**Hand-over note: adjustable crate dolly**

The customer supplies shops and small warehouses. Their staff push stacks of plastic crates by hand, and the crates come in several sizes. They want one low four-wheeled dolly that can be set to the crate in use, instead of one for each size.

**Goals**
- Takes bases from 590 x 380 to 670 x 460 mm, including the usual 600 x 400 crate. Length and width are set separately, with no more than 5 mm of slack round the crate.
- Carries 90 kg. Most loads are stiff crates, some are soft-bottomed cartons. Loaded stacks may stand for weeks.
- Rolls on smooth, level floors and takes 10 mm door sills slowly. It must start off in any direction in a narrow aisle.
- The bottom crate stays put, and the setting holds, when the load lurches with 500 N, even if one corner takes it all.
- The crate stands no more than 140 mm above the floor.
- Nothing reaches more than 25 mm beyond the crate's sides, wheels included.
- Weighs under 6 kg empty, since staff carry it back by hand.
- One person resets it with one ordinary hand tool, and nothing may come off and get lost.
- Used indoors, sometimes damp. It must be easy to see on the floor.

**Business**
- 20,000 a year.
- Works cost of 12 euros or less.

**Maker**
A storage-equipment maker. Its toolroom builds only tools that open in one straight line, and it has no welders to spare. Assembly is by hand.

# The design

## What the stack does to the dolly

90 kg is 883 N. I design for 1,000 N, or 250 N at each corner. Three cases set the sizes:

- **Tipping.** A swivel wheel touches the floor beside its swivel axis, so load and wheel form a couple that the frame must resist. The worst place is the inner edge of a corner, with the wheel trailing outward.
- **Sill.** A wheel of radius R climbs a step h with a push of W√(R² − (R−h)²)/(R−h). At 250 N and 10 mm, a 75 mm wheel needs 250 x 25.5/27.5 = 232 N. A 50 mm wheel needs 333 N.
- **Lurch.** 500 N along the frame, possibly on one joint.

## Four corners instead of a deck

| Choice | Option | Result |
|---|---|---|
| Platform | Sliding steel deck, 670 x 460 x 1.2 mm | Adds 2.9 kg to the frame and breaks the 6 kg limit |
| | **Four corner pads on open rails** | About 5.2 kg; the crate bridges the gaps |
| Adjustment | Tube in tube on each side | Two sections and eight pieces to make |
| | **One rail a side, sliding inside the pads** | One section, four pieces; serves the cost aim |
| Holding | Pins in a row of holes | 5 mm steps would make 6.6 mm holes overlap |
| | **Screws clamping through slots** | Any size within the travel |
| Wheels | Two fixed, two swivelling | Cannot start off sideways |
| | **Four swivel casters** | Starts off in any direction |

A 100 mm wheel with the same room above it would lift the deck by 25 mm, to 147 mm, so 75 mm it is. The caster is 97 mm high and the pad 25 mm deep, which puts the deck at 122 mm.

Each pad has 25 mm lips on its two outer sides. Together the four pads form a pocket that holds the crate's base.

## A rail that bends little and clamps well

The inner edge of a pad lies 208 mm from its outer end. With the wheel outward, the floor contact is at 70 − 26 = 44 mm. The couple is 250 N x 164 mm = 41 N m, and I let one long rail take all of it.

A flat bar of 38 x 4 mm, with its slot, has a section modulus of 84 mm³ and would see 490 MPa. A channel of 38 x 19.5 mm in 2 mm steel has about the same steel area and about 500 mm³ at the slot. It sees 82 MPa, against 235 MPa at yield. On a sill, 232 N at the axle, 72 mm below the rail's neutral axis, adds 17 N m and makes it about 116 MPa.

The channel opens downward. Its top has a groove 4 mm deep, and a tongue under the pad lies on the groove's floor. The pad clears the ridges beside the groove by 0.3 mm, so the screws always clamp the tongue. Inturned lips leave a 24 mm gap below.

## Setting the size without losing anything

Two M6 countersunk screws at each rail end pass through pad and slot into a threaded plate inside the rail. The plate is 33 mm wide in a 34 mm channel, so it can neither turn nor drop between the lips.

The slots are closed. Each is 84.2 mm long and the two screws span 34 mm, which leaves 50 mm of travel for each pad. At full extension 67.5 mm of rail is still in the pad.

A plain screw could be wound right out and lost. Each rail screw stands 9.7 mm past its plate, so its last 2 mm are flattened after assembly. It can then be backed off seven turns, but not out.

At 3 N m I estimate 1,400 N a screw, since most of the torque goes into friction under the head. The pressure on the plastic is 1,400 N over a 79 mm² ring, about 18 MPa. With friction of 0.3 on the pad and 0.15 on the threaded plate, a joint holds 2 x 1,400 x 0.45 = 1,260 N.

## Fitting caster and rails into one corner

The caster's holes form a 40 x 68 mm rectangle, centred 70 and 55 mm from the pad's outer walls. Set square, two of its bosses would foul the rails. Turned 12 degrees, they clear the side of the short rail and leave about 1 mm at the tip of the long rail in the smallest setting.

The rails run 0.7 mm above the caster plate. A slackened long rail can drop 1 mm and would then butt against the plate's edge as the dolly closes, so its lower corners are cut back 13 x 8 mm. The short rail lies over the plate at every setting and needs no notch.

The wheel swings 64 mm from its axis, so it passes 9 mm outside the pad on the long sides. It turns below the caster nuts and the rails.

## Materials and processes

| Piece | Material | Process | What it asks of the shape |
|---|---|---|---|
| Left and right pads, 2 each | Yellow nylon, 30% glass-filled | Injection moulding, one mould for each hand | Draft, cored underside, rail guides open below so the mould needs no slides |
| Long rails, 2; short rails, 2 | S235, zinc plated | Punch, notch the long rails, roll form, cut | One section, 2 mm inside radii, slots clear of the bends |
| Nut plates, 8 | Galvanised DX51D | Draw and tap collars, blank, tumble | 2.5 mm strip with 4.8 mm of thread |

PP or ABS would be cheaper, but both creep more under the screws. Yellow resin makes the dolly visible without paint. No joint needs welding.

**Bought parts:** four casters with nylon wheels, rated 60 kg each; sixteen M6 x 25 rail screws; sixteen M6 x 35 caster screws; sixteen nylon-insert nuts. If the dolly rocks onto two wheels, each carries about 48 kg.

## Order of assembly

1. Bolt a caster under each pad. The screws end 2 mm beyond the lock nuts.
2. Slide a nut plate into each end of the short rails, add the pads and start the screws. This makes two end frames.
3. Put nut plates in the long rails, slide the end frames on and start the last eight screws.
4. Set the size, match the diagonals and tighten the rail screws to 3 N m.
5. Turn the dolly over and flatten the last 2 mm of each rail screw with a crimping tool.

## Check against the brief

| Target | Verdict |
|---|---|
| Bases 590 x 380 to 670 x 460 mm | Met: pocket 583 x 373 to 683 x 473 mm |
| Slack of 5 mm or less | Met: stepless, though the user must push the pads up to the crate |
| 90 kg, stiff crates | To be tested |
| 90 kg, soft cartons for weeks | Missed until proved: ABS would be expected to creep round the rail screws, so the pads are 30% glass-filled nylon, which adds 0.3 kg and costs more. They must still be tested under cartons for weeks. Between the pads, up to 276 mm apart, only the rails lie under a soft bottom; its sag must be worked out, and a support added if it is too great |
| 10 mm sill | To be tested with crates: square on, two wheels need 2 x 232 = 464 N, a hard push for one person, and if staff can't manage it the wheels must grow, though the height limit allows only about 90 mm; missed for a full soft load taken sideways, where I expect the pad to yield; the nylon pads' ribs must be sized for it |
| Start off in any direction | Met: all four casters swivel fully |
| Crate stays put | To be tested: 25 mm lips. Tipping is open: at the smallest width the wheels can stand 110 mm from the middle, and 883 x 110/500 = 194 mm, so a steady sideways 500 N higher above the floor tips the stack if the wheels are blocked. A safe stack height must be worked out and put to the customer |
| Setting holds 500 N on one corner | To be tested, fresh and aged. At 1.5 N m a joint would hold only 315 N after months, when about half the clamping force is left, so the screws go to 3 N m. I reckon on 1,260 N fresh and 2 x 700 x 0.45 = 630 N at half force, but on only 490 N there if the friction on nylon is 0.2 instead of 0.3, which is a miss until the screws are retightened. If the friction proves that low, the clamp needs a rougher face or more force. Tests must also show that the nylon bears 3 N m |
| Height of 140 mm | Met: 122 mm |
| Overhang of 25 mm | Met: 14 mm with a wheel swung out, 19 mm with all the slack on one side |
| Under 6 kg | Met: about 5.2 kg (rails 1.8, casters 1.6, pads 1.3, the rest 0.5) |
| One hand tool, nothing lost | Tool to be tested: a cross-head screwdriver fits, but not every hand may reach 3 N m with it. Nothing lost: met, as the slots are closed, the plates captive and the rail screws' tips flattened so that they can't leave their plates, though a pad is then harder to replace |
| Indoors, damp | To be tested: the steel is zinc coated, but the nut plates' threads and cut edges are bare. Nylon takes up water and softens, so the pads and their joints must be tested damp too |
| Easy to see | Met: yellow pads |
| 12 euros | Not costed, which must be done before the moulds are ordered; served by one rail section, bought casters and moulds without slides |

**Not accepted**
- A soft load on the inner edges alone, a person standing on one pad or a hard sideways blow at a wheel can make a pad yield, and someone could fall or a stack come down. Pads, rails and casters must be worked out and tested for these loads, and the pads' ribs for the sill. The model that follows has nothing yet from this work, which holds up its release, as do the tests of the nylon pads and their joints.

**Trade-offs I accept**
- The screws need checking twice a year.
- Ribs crossing under the deck may leave faint sink marks.
- Thirty-two screws take assembly time.
- The caster's hole pattern must be confirmed with its supplier before the moulds are cut.

design.py (build123d, millimetres) builds the pieces and their assembly, and ends with product, the parts list, where each made piece names the folder of its shop programs. Its other words: bodies: what moves as one, the first standing still; joints: a tree, each at 0 in the pose drawn; stops: copies that meet at the end of a range; loops: pins that close a linkage; rolls: how it runs on the floor; order: each copy with the way it comes from, and how far; show: about six seconds of the product at work; along: threaded on before the wire is fixed; carries: the load of its use; yearly: how many are made in a year; spec: the ratings, loads, sizes and flows of such a product.

FILE: design.py
"""Adjustable crate dolly: four moulded corner pads slide on four rolled rails, with a swivel caster under each."""
from math import cos, radians, sin, tan

from build123d import *


# Dolly, as set; it closes by 2 x SLIDE_IN and opens by 2 x SLIDE_OUT each way
LENGTH, WIDTH = 622, 412
SLIDE_IN, SLIDE_OUT = 15, 35  # of each pad on each of its rails
PLAY = 0.1  # small allowance at slot ends and inside the bought parts

# Screws: M6 with cross recess and 90 degree head to JIS B 1111, in ISO 273 medium holes
THREAD, PITCH, CLEAR_D = 6, 1, 6.6
HEAD_D, HEAD_LAND, HEAD_SUNK = 12, 0.4, 0.3
RECESS_D, RECESS_W, RECESS_DEPTH, RECESS_ANGLE = 6.8, 1.3, 3.3, 55
RAIL_SCREW_L = 25  # turns freely; 3 N m, most of it lost to friction in the cone, gives about 1,400 N, or 18 MPa on the nylon; the flattened tip is left undrawn
CASTER_SCREW_L = 35  # drawn 20 degrees past snug, to about the same force
NUT_AF, NUT_H, NUT_HEX_H, NUT_CHAMFER = 10, 6, 4, 0.6  # with nylon insert, DIN 985

# Rail: a channel with a grooved top
RAIL_W, RAIL_H = 38, 19.5
GROOVE_W, GROOVE_DEPTH, GROOVE_ANGLE = 18, 4, 60
RAIL_R = 2  # inside the bends
RAIL_T, RAIL_LIP = 2, 7  # wall, and the inturned lips that keep the nut plates in
RAIL_TIP = 13  # from the nearest screw to the rail's end at full extension
NOTCH_L, NOTCH_H = 13, 8  # a slack long rail passes over the caster plate; a short rail lies over it at every setting

# Pad: origin at the outer corner of the deck, x along the long rail, y along the short one
PAD_L, PAD_W, CORNER_R = 208, 153, 6
MOUTH_W, EDGE_ANGLE, EDGE_R = 50, 19, 65  # the inner edge: straight at the short rail, slanted, then round
LIP_H, LIP_T, LIP_LEVEL, LIP_RUNOUT = 25, 4, 78, 2.5
SIDE_H, SIDE_R, SKIRT_H = 25, 21, 22  # outer walls with their rounded ends, and the inner skirt
WALL, DRAFT, EDGE_BREAK = 3.5, 1, 1.2
RAIL_AT, SCREW_IN, SCREW_PITCH = 25.5, 26.5, 28  # rail from the outer wall, first screw from the pad's end
GUIDE_ROOF, MOUTH_PLAY = 4.5, 1  # the deck over a rail, and the gap round the rail at the pad's edge
LEAD_L, MOUTH_DRAFT = 5.5, 3  # that gap closes like a funnel
SIDE_PLAY, FLANK_PLAY = 0.25, 0.4  # beside the rail, and beside the tongue that lies on the floor of its groove
RIDGE_PLAY, COVE_R = 0.3, 2  # over the ridges, so that the screws always clamp the tongue, and in the corners of that roof
DIMPLE_D, DIMPLE_DEPTH = 3, 0.3
RIB_T, BEAM_T, RIB_DRAFT, ROOT_R = 2.4, 3.5, 0.5, 0.9  # ribs, and the guide walls that carry the pad's bending
POCKET_PITCH, POCKET_R, WEB_T, RUNNER_AT, RUNNER_W = SCREW_PITCH / 3, 0.5, 3.5, 5, 2.5  # the tongue's coring
CASTER_BOSS_D, RAIL_BOSS_D = 14, 15
RIB_SLOPE = 20  # the ribs rise from the caster's seat to the inner skirt

# Nut plate: wider than the gap between the rail's lips; it pinches the floor of the rail's groove against the pad
NUT_PLATE_L, NUT_PLATE_W, NUT_PLATE_T, NUT_PLATE_R = 48, 33, 2.5, 3
COLLAR_H, PILOT_D = 2.3, 4  # two drawn collars, tapped M6, and the die's pilot hole, by which a pin slides it into line

# Swivel caster, bought as a unit
CASTER_AT, CASTER_TURN, CASTER_H, TRAIL = (70, 55), -12, 97, 26
BOLTS_W, BOLTS_L = 40, 68  # the top plate's holes: a true rectangle rather than a skewed one, so that a plain plate fits either pad
PLATE_W, PLATE_L, PLATE_R, PLATE_HOLE_D, CASTER_T = 65, 90, 8, 7, 2.3
RACE_H, KINGPIN_D, CUP_D, CUP_H = 5, 12, 34, 4  # the swivel's two rows of balls are left undrawn
CROWN_D, BELL_D, FORK_W, EYE_R, LEG_LEAN = 52, 45, 38, 9.5, 20  # the bell narrows from the crown to the axle
LEG_CURVE = [(-26.5, 74), (-8, 47), (12, 32)]  # the legs' leading edge
AXLE_D, AXLE_HEAD_D, AXLE_HEAD_H = 8, 13, 4
WHEEL_D, WHEEL_W, TREAD_R, RIM_D, HUB_D, DISH, SPOKE_T = 75, 30, 6, 61, 24, 1, 1.5

# Worked out from the sizes above
TRAVEL = SLIDE_IN + SLIDE_OUT
DECK_Z = CASTER_H + SIDE_H
AXLE_Z = WHEEL_D / 2
CROWN_Z = CASTER_H - CASTER_T - RACE_H
FLANK = GROOVE_DEPTH / tan(radians(GROOVE_ANGLE))
SLOT_L = SCREW_PITCH + TRAVEL + THREAD + 2 * PLAY
RAIL_IN_PAD = SCREW_IN + SCREW_PITCH + TRAVEL + RAIL_TIP
SLOT_AT = RAIL_TIP + (SCREW_PITCH + TRAVEL) / 2  # middle of the slot from the rail's end
LONG_RAIL = LENGTH - 2 * (PAD_L - RAIL_IN_PAD + SLIDE_IN)
SHORT_RAIL = WIDTH - 2 * (PAD_W - RAIL_IN_PAD + SLIDE_IN)
CLAMP_X, CLAMP_Y = (end - SCREW_IN - SCREW_PITCH / 2 for end in (PAD_L, PAD_W))
RAIL_HOLES = [(CLAMP_X + s * SCREW_PITCH / 2, RAIL_AT) for s in (-1, 1)] + [(RAIL_AT, CLAMP_Y + s * SCREW_PITCH / 2) for s in (-1, 1)]
SEAT = Pos(CASTER_AT) * Rot(0, 0, CASTER_TURN)
CASTER_HOLES = [tuple((SEAT * Pos(u * BOLTS_W / 2, v * BOLTS_L / 2)).position)[:2] for u, v in ((-1, -1), (1, -1), (1, 1), (-1, 1))]
RIDGE_Z = -GUIDE_ROOF - RIDGE_PLAY  # of the rail's top, under the deck
FLOOR_Z = RIDGE_Z - GROOVE_DEPTH  # of its groove
WAY_W = RAIL_W + 2 * SIDE_PLAY
GUIDE_AT = RAIL_AT + WAY_W / 2 + BEAM_T / 2
STATIONS = [SCREW_IN + k * SCREW_PITCH / 2 for k in range(-1, 7)]  # of the ribs along a rail, from the pad's end
FLANK_AT = GROOVE_W / 2 + RAIL_T / 2 * tan(radians(GROOVE_ANGLE / 2))
# Middle of the rail's wall, from the centre of the groove to the tip of a lip; the ridges' top is at 0
RAIL_LINE = [(0, -GROOVE_DEPTH - RAIL_T / 2),
             (FLANK_AT, -GROOVE_DEPTH - RAIL_T / 2),
             (FLANK_AT + FLANK, -RAIL_T / 2),
             (RAIL_W / 2 - RAIL_T / 2, -RAIL_T / 2),
             (RAIL_W / 2 - RAIL_T / 2, RAIL_T / 2 - RAIL_H),
             (RAIL_W / 2 - RAIL_LIP, RAIL_T / 2 - RAIL_H)]
SINK_DEPTH = (HEAD_D - CLEAR_D) / 2 + HEAD_LAND + HEAD_SUNK
# Where each rail enters a pad: x across the rail, y up from its ridges, z into the pad
MOUTHS = (Plane((PAD_L, RAIL_AT, RIDGE_Z), (0, -1, 0), (-1, 0, 0)), Plane((RAIL_AT, PAD_W, RIDGE_Z), (1, 0, 0), (0, -1, 0)))
LOW = (Align.CENTER, Align.CENTER, Align.MIN)
HIGH = (Align.CENTER, Align.CENTER, Align.MAX)


def pad_outline(back=0):
    """The pad in plan, at the foot of its outer walls; back moves these two outward."""
    with BuildSketch() as plan:
        knee = PAD_W - (PAD_L - MOUTH_W) * tan(radians(EDGE_ANGLE))
        Polygon((-back, -back), (PAD_L, -back), (PAD_L, knee), (MOUTH_W, PAD_W), (-back, PAD_W), align=None)
        fillet(plan.vertices().sort_by_distance((PAD_L, knee))[0], EDGE_R)
        fillet(plan.vertices().sort_by_distance((0, 0))[0], CORNER_R)
    return plan.sketch


def pad_blank():
    """The pad's solid outer shape: the deck with its countersinks, and two sloping lips."""
    outline, inside = pad_outline(), LIP_T + SIDE_H * tan(radians(DRAFT))
    with BuildPart() as blank:
        with BuildSketch(Plane.XY.offset(-SIDE_H)):
            add(outline)
        extrude(amount=SIDE_H + LIP_H, taper=DRAFT)
        with BuildSketch(), Locations((inside, inside)):
            RectangleRounded(2 * PAD_L, 2 * PAD_W, CORNER_R - LIP_T, align=Align.MIN)
        extrude(amount=LIP_H, taper=-DRAFT, mode=Mode.SUBTRACT)
        fillet([e for e in blank.edges().filter_by_position(Axis.Z, -PLAY, PLAY) if min(e.center().X, e.center().Y) < CORNER_R], ROOT_R)
        for plane, end in ((Plane.XZ, PAD_L), (Plane.YZ, PAD_W)):
            with BuildSketch(plane):
                Polygon((LIP_LEVEL, LIP_H), (end - LIP_RUNOUT, 0), (end, 0), (end, LIP_H), align=None)
            extrude(amount=2 * LIP_T, both=True, mode=Mode.SUBTRACT)
        walls = [f for f in blank.faces() if f.bounding_box().min.Z < -WALL]
        fillet([e for f in walls for e in f.edges() if e.bounding_box().min.Z > -WALL], EDGE_BREAK)
        with Locations(*RAIL_HOLES, *CASTER_HOLES):
            Cone(CLEAR_D / 2, CLEAR_D / 2 + SINK_DEPTH, SINK_DEPTH, align=HIGH, mode=Mode.SUBTRACT)
        with Locations((CLAMP_X, GUIDE_AT), (GUIDE_AT, CLAMP_Y)):
            Cone(DIMPLE_D / 2 - DIMPLE_DEPTH, DIMPLE_D / 2, DIMPLE_DEPTH, align=HIGH, mode=Mode.SUBTRACT)
    return blank.part


def pad_coring():
    """The pockets under the deck, between its ribs, rail guides and caster bosses."""
    outline, depth = pad_outline(), SIDE_H - WALL
    lean = depth * tan(radians(RIB_DRAFT))
    corner, near, far, side = map(Vector, CASTER_HOLES)
    nose, beyond = RAIL_AT - WAY_W / 2 - RIB_T / 2, (far - near) / 2
    # Each rib: from, to
    beams = [((GUIDE_AT, GUIDE_AT), (PAD_L, GUIDE_AT)), ((GUIDE_AT, corner.Y), (GUIDE_AT, PAD_W)), (side, 4 * far - 3 * side),
             (corner, (0, corner.Y)), (corner, (corner.X, 0)), (near, (near.X, 0))]
    ribs = [(corner, near), (near, far + 2 * beyond), ((corner + near) / 2, (far + side) / 2 + 2 * beyond),
            (side, (GUIDE_AT, side.Y)), ((GUIDE_AT, PAD_W - SCREW_IN), far + beyond),
            *[((PAD_L - s, GUIDE_AT), (PAD_L - s, PAD_W)) for s in STATIONS[1:6:2]]]
    # Short round-nosed ribs on the outer walls guide the rails' other side
    ribs += [((PAD_L - s, 0), (PAD_L - s, nose)) for s in STATIONS] + [((0, PAD_W - s), (nose, PAD_W - s)) for s in STATIONS]
    with BuildPart() as pockets:
        with BuildSketch(Plane.XY.offset(-SIDE_H)):
            add(outline)
            offset(amount=-WALL, kind=Kind.INTERSECTION)
            for lines, root in ((beams, BEAM_T), (ribs, RIB_T)):
                for start, end in lines:
                    SlotCenterPoint((Vector(start) + Vector(end)) / 2, end, root - 2 * lean, mode=Mode.SUBTRACT)
            with Locations(*CASTER_HOLES):
                Circle(CASTER_BOSS_D / 2, mode=Mode.SUBTRACT)
        extrude(amount=depth, taper=RIB_DRAFT)
        fillet([e for e in pockets.edges() if e.center().Z > PLAY - SIDE_H], ROOT_R)
    return pockets.part


def round_rail(play):
    """The section of the room round a rail, open below."""
    side, tip = RAIL_W / 2 + play, GROOVE_W / 2 - play * tan(radians(GROOVE_ANGLE / 2))
    half = [(side + SIDE_H * tan(radians(MOUTH_DRAFT)), -SIDE_H), (side, play), (tip + FLANK, play), (tip, play - GROOVE_DEPTH)]
    with BuildSketch() as section:
        Polygon(*half, *[(-x, y) for x, y in reversed(half)], align=None)
        fillet(section.vertices().sort_by(Axis.Y)[2:], RAIL_R)
    return section.sketch


def pad_bed(outward):
    """What a rail is clamped to, from its mouth: a thicker deck over its ridges, and a tongue in its groove.
    outward: 1 if the outer wall lies toward +x, else -1."""
    depth, span = GROOVE_DEPTH + RIDGE_PLAY, RAIL_AT + WAY_W / 2 + PLAY - WALL
    tongue = GROOVE_W + 2 * depth / tan(radians(GROOVE_ANGLE)) - 2 * FLANK_PLAY / sin(radians(GROOVE_ANGLE))
    # The room between outer wall, roof, tongue and guide wall
    with BuildSketch(Plane.XY.offset(WALL / 2)) as room, Locations((0, RIDGE_PLAY)):
        with Locations((outward * (RAIL_AT - WALL - span / 2), 0)):
            Rectangle(span, RAIL_H, align=(Align.CENTER, Align.MAX))
        Trapezoid(tongue, depth, GROOVE_ANGLE, rotation=180, align=(Align.CENTER, Align.MIN), mode=Mode.SUBTRACT)
        fillet(room.vertices().sort_by(Axis.Y)[2:], COVE_R)
    # Pockets core the tongue to two runners, two bosses, and the webs that carry the screws' pull to the walls
    with BuildPart() as pockets:
        with BuildSketch():
            with Locations(*[(0, SCREW_IN + k * POCKET_PITCH) for k in range(-2, 10)]):
                Rectangle(tongue + 2 * RIB_T, POCKET_PITCH - WEB_T)
            with GridLocations(2 * RUNNER_AT, 0, 2, 1):
                Rectangle(RUNNER_W, RAIL_IN_PAD, align=(Align.CENTER, Align.MIN), mode=Mode.SUBTRACT)
            with Locations((0, SCREW_IN), (0, SCREW_IN + SCREW_PITCH)):
                Circle(RAIL_BOSS_D / 2, mode=Mode.SUBTRACT)
        extrude(amount=depth, taper=DRAFT)
        fillet([e for e in pockets.edges() if e.center().Z > PLAY], POCKET_R)
    with BuildPart() as bed:
        with BuildSketch(Plane.XY.offset(WALL / 2)), Locations((0, -GROOVE_DEPTH)):
            Rectangle(WAY_W + 2 * BEAM_T - 2 * PLAY, -FLOOR_Z - WALL, align=(Align.CENTER, Align.MIN))
        extrude(amount=RAIL_IN_PAD - WALL)
        extrude(room.sketch, amount=RAIL_IN_PAD, mode=Mode.SUBTRACT)
        with Locations(Plane((0, -GROOVE_DEPTH, 0), (-1, 0, 0), (0, 1, 0))):
            add(pockets.part, mode=Mode.SUBTRACT)
    return bed.part


def pad_mouth():
    """The funnel that leads a rail in."""
    wide, narrow = round_rail(MOUTH_PLAY), round_rail(-MOUTH_PLAY)
    with BuildPart() as mouth:
        loft([wide, Pos(0, 0, 2 * LEAD_L) * narrow], ruled=True)
        extrude(wide, amount=RAIL_IN_PAD, dir=(0, 0, -1))
    return mouth.part


def pad_openings():
    """What runs out through the pad's lower edge: the rise to the inner skirt, the rails' mouths and the walls' rounded ends."""
    outline, mouth, jamb = pad_outline(back=SIDE_H), pad_mouth(), RAIL_AT - RAIL_W / 2 + RAIL_R
    with BuildPart() as openings:
        with BuildSketch(Plane.XY.offset(-SIDE_H)), Locations((RAIL_AT, RAIL_AT)):
            Rectangle(2 * PAD_L, 2 * PAD_W, align=Align.MIN)
        extrude(amount=SIDE_H - SKIRT_H)
        with BuildSketch(Plane.XY.offset(-SKIRT_H)):
            add(outline)
            offset(amount=-2 * WALL, kind=Kind.INTERSECTION)
        extrude(amount=SKIRT_H - SIDE_H, taper=90 - RIB_SLOPE, mode=Mode.SUBTRACT)
        with Locations(*MOUTHS):
            add(mouth)
        for plane, end, out in ((Plane.XZ, PAD_L, 1), (Plane.YZ, PAD_W, -1)):
            with BuildSketch(plane.offset(-out * jamb)), Locations((end - SIDE_R * (1 + tan(radians(DRAFT))), SIDE_R - SIDE_H)):
                Rectangle(RAIL_IN_PAD, SIDE_R, align=(Align.MIN, Align.MAX))
                Circle(SIDE_R, mode=Mode.SUBTRACT)
            extrude(amount=out * RAIL_IN_PAD)
    return openings.part


def make_left_pad():
    blank, coring, openings = pad_blank(), pad_coring(), pad_openings()
    beds = [mouth * pad_bed(outward) for mouth, outward in zip(MOUTHS, (1, -1))]
    with BuildPart() as pad:
        add(blank)
        add(coring, mode=Mode.SUBTRACT)
        add(beds)
        add(openings, mode=Mode.SUBTRACT)
        with Locations(Pos(0, 0, -SINK_DEPTH)), Locations(*RAIL_HOLES, *CASTER_HOLES):
            Cone(CLEAR_D / 2 + SIDE_H * tan(radians(RIB_DRAFT)), CLEAR_D / 2, SIDE_H, align=HIGH, mode=Mode.SUBTRACT)
    return pad.part


def make_right_pad():
    return make_left_pad().mirror(Plane.YZ)


def rail(length):
    """Along x, with the top of its ridges at z = 0."""
    with BuildPart() as channel:
        with BuildSketch(Plane.YZ):
            with BuildLine():
                FilletPolyline(*[(-y, z) for y, z in RAIL_LINE[:0:-1]], *RAIL_LINE[1:], radius=RAIL_R + RAIL_T / 2)
            trace(line_width=RAIL_T)
        extrude(amount=length / 2, both=True)
        # The ends of these slots stop the pads
        with BuildSketch(), GridLocations(length - 2 * SLOT_AT, 0, 2, 1):
            SlotOverall(SLOT_L, CLEAR_D)
        extrude(amount=-RAIL_H, mode=Mode.SUBTRACT)
    return channel.part


def make_long_rail():
    plain = rail(LONG_RAIL)
    with BuildPart() as channel:
        add(plain)
        with BuildSketch(Plane.XZ), Locations((0, -RAIL_H)), GridLocations(LONG_RAIL, 0, 2, 1):
            RectangleRounded(2 * NOTCH_L, 2 * NOTCH_H, RAIL_T)
        extrude(amount=RAIL_W, both=True, mode=Mode.SUBTRACT)
    return channel.part


def make_short_rail():
    return rail(SHORT_RAIL)


def make_nut_plate():
    """The face that bears on the rail is at z = 0."""
    with BuildPart() as plate:
        with BuildSketch():
            RectangleRounded(NUT_PLATE_L, NUT_PLATE_W, NUT_PLATE_R)
            Circle(PILOT_D / 2, mode=Mode.SUBTRACT)
        extrude(amount=-NUT_PLATE_T)
        with GridLocations(SCREW_PITCH, 0, 2, 1):
            Cylinder((THREAD + NUT_PLATE_T) / 2, NUT_PLATE_T + COLLAR_H, align=HIGH)
            Hole(THREAD / 2)
    return plate.part


def screw(length):
    """The top of the head is at z = 0."""
    r, head = THREAD / 2, HEAD_D / 2
    with BuildPart() as bolt:
        with BuildSketch(Plane.XZ):
            Polygon((0, 0), (0, -length), (r - PITCH / 2, -length), (r, PITCH / 2 - length), (r, r - head - HEAD_LAND), (head, -HEAD_LAND), (head, 0), align=None)
        revolve(axis=Axis.Z)
        for plane in (Plane.XZ, Plane.YZ):
            with BuildSketch(plane):
                Trapezoid(RECESS_D, RECESS_DEPTH, RECESS_ANGLE, rotation=180, align=(Align.CENTER, Align.MIN))
            extrude(amount=RECESS_W / 2, both=True, mode=Mode.SUBTRACT)
    return bolt.part


def make_rail_screw():
    return screw(RAIL_SCREW_L)


def make_caster_screw():
    return screw(CASTER_SCREW_L)


def make_nut():
    """The face that bears is at z = 0."""
    with BuildPart() as nut:
        Cylinder(NUT_AF / 2 / cos(radians(30)), NUT_HEX_H, align=HIGH)
        chamfer(nut.edges().filter_by(GeomType.CIRCLE), NUT_CHAMFER)
        with BuildSketch():
            RegularPolygon(NUT_AF / 2, 6, major_radius=False)
        extrude(amount=-NUT_HEX_H, mode=Mode.INTERSECT)
        Cylinder(NUT_AF / 2 - PLAY, NUT_H, align=HIGH)
        fillet(nut.edges().sort_by(Axis.Z)[0], NUT_CHAMFER)
        Hole(THREAD / 2)
    return nut.part


def make_caster_plate():
    """Top plate with upper race, kingpin and lower race cup, about the swivel axis and above the floor."""
    with BuildPart() as plate:
        with BuildSketch(Plane.XY.offset(CASTER_H)):
            RectangleRounded(PLATE_W, PLATE_L, PLATE_R)
            with GridLocations(BOLTS_W, BOLTS_L, 2, 2):
                Circle(PLATE_HOLE_D / 2, mode=Mode.SUBTRACT)
        extrude(amount=-CASTER_T)
        with Locations((0, 0, CROWN_Z)):
            Cone(CROWN_D / 2 - CASTER_T, CROWN_D / 2, RACE_H, align=LOW)
            Cylinder(KINGPIN_D / 2, CASTER_T + PLAY, align=HIGH)
        with Locations((0, 0, CROWN_Z - CASTER_T - PLAY)):
            Cone(CUP_D / 2 - CUP_H, CUP_D / 2, CUP_H, align=HIGH)
    return plate.part


def make_caster_fork():
    """Pressed fork with its riveted axle; the wheel trails toward +x."""
    with BuildPart() as fork:
        height = CROWN_Z - AXLE_Z + EYE_R
        for t, mode in ((0, Mode.ADD), (CASTER_T, Mode.SUBTRACT)):
            with Locations((0, 0, CROWN_Z)):
                Cone(BELL_D / 2 - t, CROWN_D / 2 - t, height, align=HIGH, mode=mode)
                Box(WHEEL_D, FORK_W - 2 * t, height, align=(Align.MIN, Align.CENTER, Align.MAX), mode=mode)
        with BuildSketch(Plane.XZ):
            with BuildLine():
                eye = CenterArc((TRAIL, AXLE_Z), EYE_R, -90, 90 + LEG_LEAN)
                neck = (eye @ 1) + (CROWN_Z - (eye @ 1).Y) * Vector(-tan(radians(LEG_LEAN)), 1)
                Polyline(eye @ 1, neck, (LEG_CURVE[0][0], CROWN_Z), LEG_CURVE[0])
                Spline(*LEG_CURVE, eye @ 0)
            make_face()
        extrude(amount=CROWN_D, both=True, mode=Mode.INTERSECT)
        with Locations((0, 0, CROWN_Z)):
            Cylinder(CROWN_D / 2 + PLAY, CASTER_T, align=HIGH)
        Hole(KINGPIN_D / 2 + PLAY)
        with Locations(Plane((TRAIL, 0, AXLE_Z), z_dir=(0, 1, 0))):
            Cylinder(AXLE_HEAD_D / 2, FORK_W + 2 * AXLE_HEAD_H)
            Cylinder(AXLE_HEAD_D / 2, FORK_W - 2 * CASTER_T, mode=Mode.SUBTRACT)
            Cylinder(AXLE_D / 2, FORK_W)
        ends = [f for f in fork.faces().filter_by(Plane.XZ) if abs(f.center().Y) > FORK_W / 2 + PLAY]
        fillet([f.edge() for f in ends], AXLE_HEAD_H - 1)
    return fork.part


def make_caster_wheel():
    """About z."""
    with BuildPart() as wheel:
        Cylinder(WHEEL_D / 2, WHEEL_W)
        fillet(wheel.edges().filter_by(GeomType.CIRCLE), TREAD_R)
        for side in (Plane.XY.offset(WHEEL_W / 2), (-Plane.XY).offset(WHEEL_W / 2)):
            with BuildSketch(side):
                Circle(RIM_D / 2)
                Circle(HUB_D / 2, mode=Mode.SUBTRACT)
                with PolarLocations(RIM_D / 4, 3):
                    Rectangle(RIM_D / 2 + DISH, SPOKE_T, mode=Mode.SUBTRACT)
            extrude(amount=-DISH, mode=Mode.SUBTRACT)
        Cylinder(EYE_R, FORK_W - 2 * CASTER_T - 4 * PLAY)
        Hole(AXLE_D / 2 + PLAY)
    return wheel.part

# Corners, in the order of their copies' numbers
CORNERS = {"front left": (-1, -1), "back right": (1, 1), "front right": (1, -1), "back left": (-1, 1)}


def on_pad(corner, x, y, z):
    """A point of a pad, in the dolly."""
    sx, sy = CORNERS[corner]
    return Vector(sx * (LENGTH / 2 - x), sy * (WIDTH / 2 - y), DECK_Z + z)


def swivel(corner):
    return on_pad(corner, *CASTER_AT, -DECK_Z)

if __name__ == "__main__":
    left_pad, right_pad = make_left_pad(), make_right_pad()
    long_rail, short_rail, nut_plate = make_long_rail(), make_short_rail(), make_nut_plate()
    rail_screw, caster_screw, nut = make_rail_screw(), make_caster_screw(), make_nut()
    plate, fork, wheel = make_caster_plate(), make_caster_fork(), make_caster_wheel()
    assembly = Compound(children=[
        *[Rot(0, 0, a) * Pos(-LENGTH / 2, -WIDTH / 2, DECK_Z) * left_pad for a in (0, 180)],  # Left pad
        *[Rot(0, 0, a) * Pos(LENGTH / 2, -WIDTH / 2, DECK_Z) * right_pad for a in (0, 180)],  # Right pad
        *[Rot(0, 0, a) * Pos(0, RAIL_AT - WIDTH / 2, DECK_Z + RIDGE_Z) * long_rail for a in (0, 180)],  # Long rail
        *[Rot(0, 0, a) * Pos(0, RAIL_AT - LENGTH / 2, DECK_Z + RIDGE_Z) * short_rail for a in (-90, 90)],  # Short rail
        *[Pos(on_pad(c, x, y, FLOOR_Z - RAIL_T)) * Rot(0, 0, a) * nut_plate for c in CORNERS for x, y, a in ((CLAMP_X, RAIL_AT, 0), (RAIL_AT, CLAMP_Y, 90))],  # Nut plate
        *[Pos(on_pad(c, *hole, -HEAD_SUNK)) * rail_screw for c in CORNERS for hole in RAIL_HOLES],  # Rail screw
        *[Pos(on_pad(c, *hole, -HEAD_SUNK)) * caster_screw for c in CORNERS for hole in CASTER_HOLES],  # Caster screw
        *[Pos(on_pad(c, *hole, -SIDE_H - CASTER_T)) * nut for c in CORNERS for hole in CASTER_HOLES],  # Nut
        *[Pos(swivel(c)) * Rot(0, 0, sx * sy * CASTER_TURN) * plate for c, (sx, sy) in CORNERS.items()],  # Caster plate
        *[Pos(swivel(c)) * fork for c in CORNERS],  # Caster fork
        *[Pos(swivel(c) + (TRAIL, 0, AXLE_Z)) * Rot(90, 0, 30) * wheel for c in CORNERS],  # Caster wheel
    ])


def copies(piece, corner, count=1):
    """The names of the copies that a corner has of a piece."""
    first = count * list(CORNERS).index(corner) + 1
    return [f"{piece}-{first + k}" for k in range(count)]


def clamp(corner, rail_name):
    """The nut plate and the two screws that hold a corner to a rail."""
    k = rail_name.startswith("Short")
    return [copies("Nut plate", corner, 2)[k], *copies("Rail screw", corner, 4)[2 * k:2 * k + 2]]


def bought_screw(length):
    return {"bought": f"countersunk cross-recess screw JIS B 1111 M{THREAD}x{length}", "material": "steel", "finish": "zinc steel",
            "threads": [{"male": True, "d": THREAD, "pitch": PITCH, "from": [0, 0, -(HEAD_D - THREAD) / 2 - HEAD_LAND], "to": [0, 0, -length]}]}


PADS = dict(zip(CORNERS, ("Left pad-1", "Left pad-2", "Right pad-1", "Right pad-2")))
RAILS = {"front rail": "Long rail-1", "back rail": "Long rail-2", "left rail": "Short rail-1", "right rail": "Short rail-2"}
ON_EACH_PAD = {"Nut plate": 2, "Rail screw": 4, "Caster screw": 4, "Nut": 4, "Caster plate": 1}
CASTER = f"swivel plate caster, nylon wheel {WHEEL_D} mm, height {CASTER_H}, plate {PLATE_W} x {PLATE_L} with holes for M{THREAD} on {BOLTS_W} x {BOLTS_L}, rated 60 kg"
# Each slide: what stays, what moves, and the way that makes the dolly larger
# A slide moves only once its two rail screws are backed off a turn; the screws have no joints of their own
SLIDES = [("front rail", "front left", (-1, 0, 0)), ("front rail", "front right", (1, 0, 0)),
          ("front left", "left rail", (0, 1, 0)), ("left rail", "back left", (0, 1, 0)),
          ("front right", "right rail", (0, 1, 0)), ("right rail", "back right", (0, 1, 0)),
          ("back left", "back rail", (1, 0, 0))]

bodies, joints, stops, order = {name: [copy] for name, copy in RAILS.items()}, [], [], []
for c in CORNERS:
    bodies[c] = [PADS[c], *[n for piece, count in ON_EACH_PAD.items() for n in copies(piece, c, count)]]
    bodies[f"{c} fork"], bodies[f"{c} wheel"] = copies("Caster fork", c), copies("Caster wheel", c)
    order.append({"group": c, "steps": [
        {"put": [PADS[c]]},
        {"put": [n for piece in ("Caster plate", "Caster fork", "Caster wheel") for n in copies(piece, c)], "from": [0, 0, -1], "travel": 20},
        {"put": copies("Caster screw", c, 4), "from": [0, 0, 1], "travel": 2 * CASTER_SCREW_L},
        {"put": copies("Nut", c, 4), "from": [0, 0, -1], "travel": 10}]})
for on, moves, axis in SLIDES:
    c, r = (on, moves) if on in CORNERS else (moves, on)
    name, (nut_plate_copy, inner, outer) = f"{c} on {r}", clamp(c, RAILS[r])
    at = on_pad(c, *((CLAMP_X, RAIL_AT) if axis[0] else (RAIL_AT, CLAMP_Y)), FLOOR_Z)
    joints.append({"name": name, "type": "slide", "on": on, "moves": moves, "at": at, "axis": axis, "range": [-SLIDE_IN, SLIDE_OUT], "holds_by": [nut_plate_copy, RAILS[r]]})
    stops += [{"joint": name, "at": -SLIDE_IN, "between": [outer, RAILS[r]]}, {"joint": name, "at": SLIDE_OUT, "between": [inner, RAILS[r]]}]
# The back rail gets to this stop only in a lengthened dolly: otherwise its far end meets the back right pad's inner stop first
joints[-1]["after"] = {"front right on front rail": SLIDE_OUT - SLIDE_IN}
for c in CORNERS:
    joints += [{"name": f"{c} swivel", "type": "hinge", "on": c, "moves": f"{c} fork", "at": swivel(c) + (0, 0, CROWN_Z), "axis": [0, 0, 1]},
               {"name": f"{c} axle", "type": "hinge", "on": f"{c} fork", "moves": f"{c} wheel", "at": swivel(c) + (TRAIL, 0, AXLE_Z), "axis": [0, 1, 0]}]
# The nut plates slide into the rails from the ends, and lie on the lips until the screws draw them up
# Two end frames are built on the short rails, then joined by the long ones
ABOVE = {"from": [0, 0, 1], "travel": 2 * RAIL_SCREW_L}
for side in ("left", "right"):
    short, steps = RAILS[f"{side} rail"], []
    for c in (f"front {side}", f"back {side}"):
        (nut_plate_copy, *screws), along = clamp(c, short), {"from": [0, CORNERS[c][1], 0], "travel": RAIL_IN_PAD}
        steps += [{"put": [nut_plate_copy], **along}, {"put": [f"@{c}"], **along}, {"put": screws, **ABOVE}]
    order.append({"group": f"{side} end", "steps": [{"put": [short]}, *steps]})
order.append({"put": [RAILS["front rail"], RAILS["back rail"]]})
for side, sx in (("left", -1), ("right", 1)):
    front, back = (clamp(f"{end} {side}", RAILS[f"{end} rail"]) for end in ("front", "back"))
    along = {"from": [sx, 0, 0], "travel": RAIL_IN_PAD}
    order += [{"put": [front[0], back[0]], **along}, {"put": [f"@{side} end"], **along}, {"put": front[1:] + back[1:], **ABOVE}]
lengthen, widen = ([j["name"] for j in joints if j["type"] == "slide" and j["axis"][k]] for k in (0, 1))
swivels = [f"{c} swivel" for c in CORNERS]

product = {
    "name": "Adjustable crate dolly",
    "yearly": 20000,
    "pieces": {
        "Left pad": {"folder": "left_pad", "material": "PA6-GF30", "finish": "#f0c400 plastic"},
        "Right pad": {"folder": "right_pad", "material": "PA6-GF30", "finish": "#f0c400 plastic"},
        "Long rail": {"folder": "long_rail", "material": "mild steel S235", "finish": "zinc steel"},
        "Short rail": {"folder": "short_rail", "material": "mild steel S235", "finish": "zinc steel"},
        "Nut plate": {"folder": "nut_plate", "material": "galvanised steel DX51D", "finish": "zinc steel"},
        "Rail screw": bought_screw(RAIL_SCREW_L),
        "Caster screw": bought_screw(CASTER_SCREW_L),
        "Nut": {"bought": f"nylon-insert lock nut DIN 985 M{THREAD}", "material": "steel", "finish": "zinc steel",
                "threads": [{"male": False, "d": THREAD, "pitch": PITCH, "from": [0, 0, 0], "to": [0, 0, -NUT_H]}]},
        "Caster plate": {"bought": CASTER, "material": "steel", "finish": "zinc steel", "grams": 130},
        "Caster fork": {"bought": CASTER, "material": "steel", "finish": "zinc steel", "grams": 150},
        "Caster wheel": {"bought": CASTER, "material": "PA6", "finish": "white plastic", "grams": 120},
    },
    "bodies": bodies,
    "joints": joints,
    "stops": stops,
    # The back right pad on the back rail is an eighth slide, with the same clamp, range and stops as the others
    "loops": [{"between": ["back rail", "back right"], "type": "slot", "at": on_pad("back right", *RAIL_HOLES[0], FLOOR_Z), "axis": [0, 0, 1], "along": [1, 0, 0]}],
    "rolls": {"along": [1, 0, 0], "wheels": [[f"{c} axle", *copies("Caster wheel", c)] for c in CORNERS]},
    "order": order,
    "show": [{"move": {"roll": -250}, "seconds": 1.5},
             {"move": dict.fromkeys(lengthen, SLIDE_OUT), "seconds": 1.2},
             {"move": dict.fromkeys(widen, SLIDE_OUT), "seconds": 1.2},
             {"move": dict.fromkeys(lengthen + widen, -SLIDE_IN), "seconds": 1.2},
             {"move": dict.fromkeys(swivels, 360), "seconds": 1.5}],
    "carries": [{"on": list(PADS.values()), "newtons": 1000}],
    "spec": {"size": [LENGTH, WIDTH, DECK_Z + LIP_H]},
}
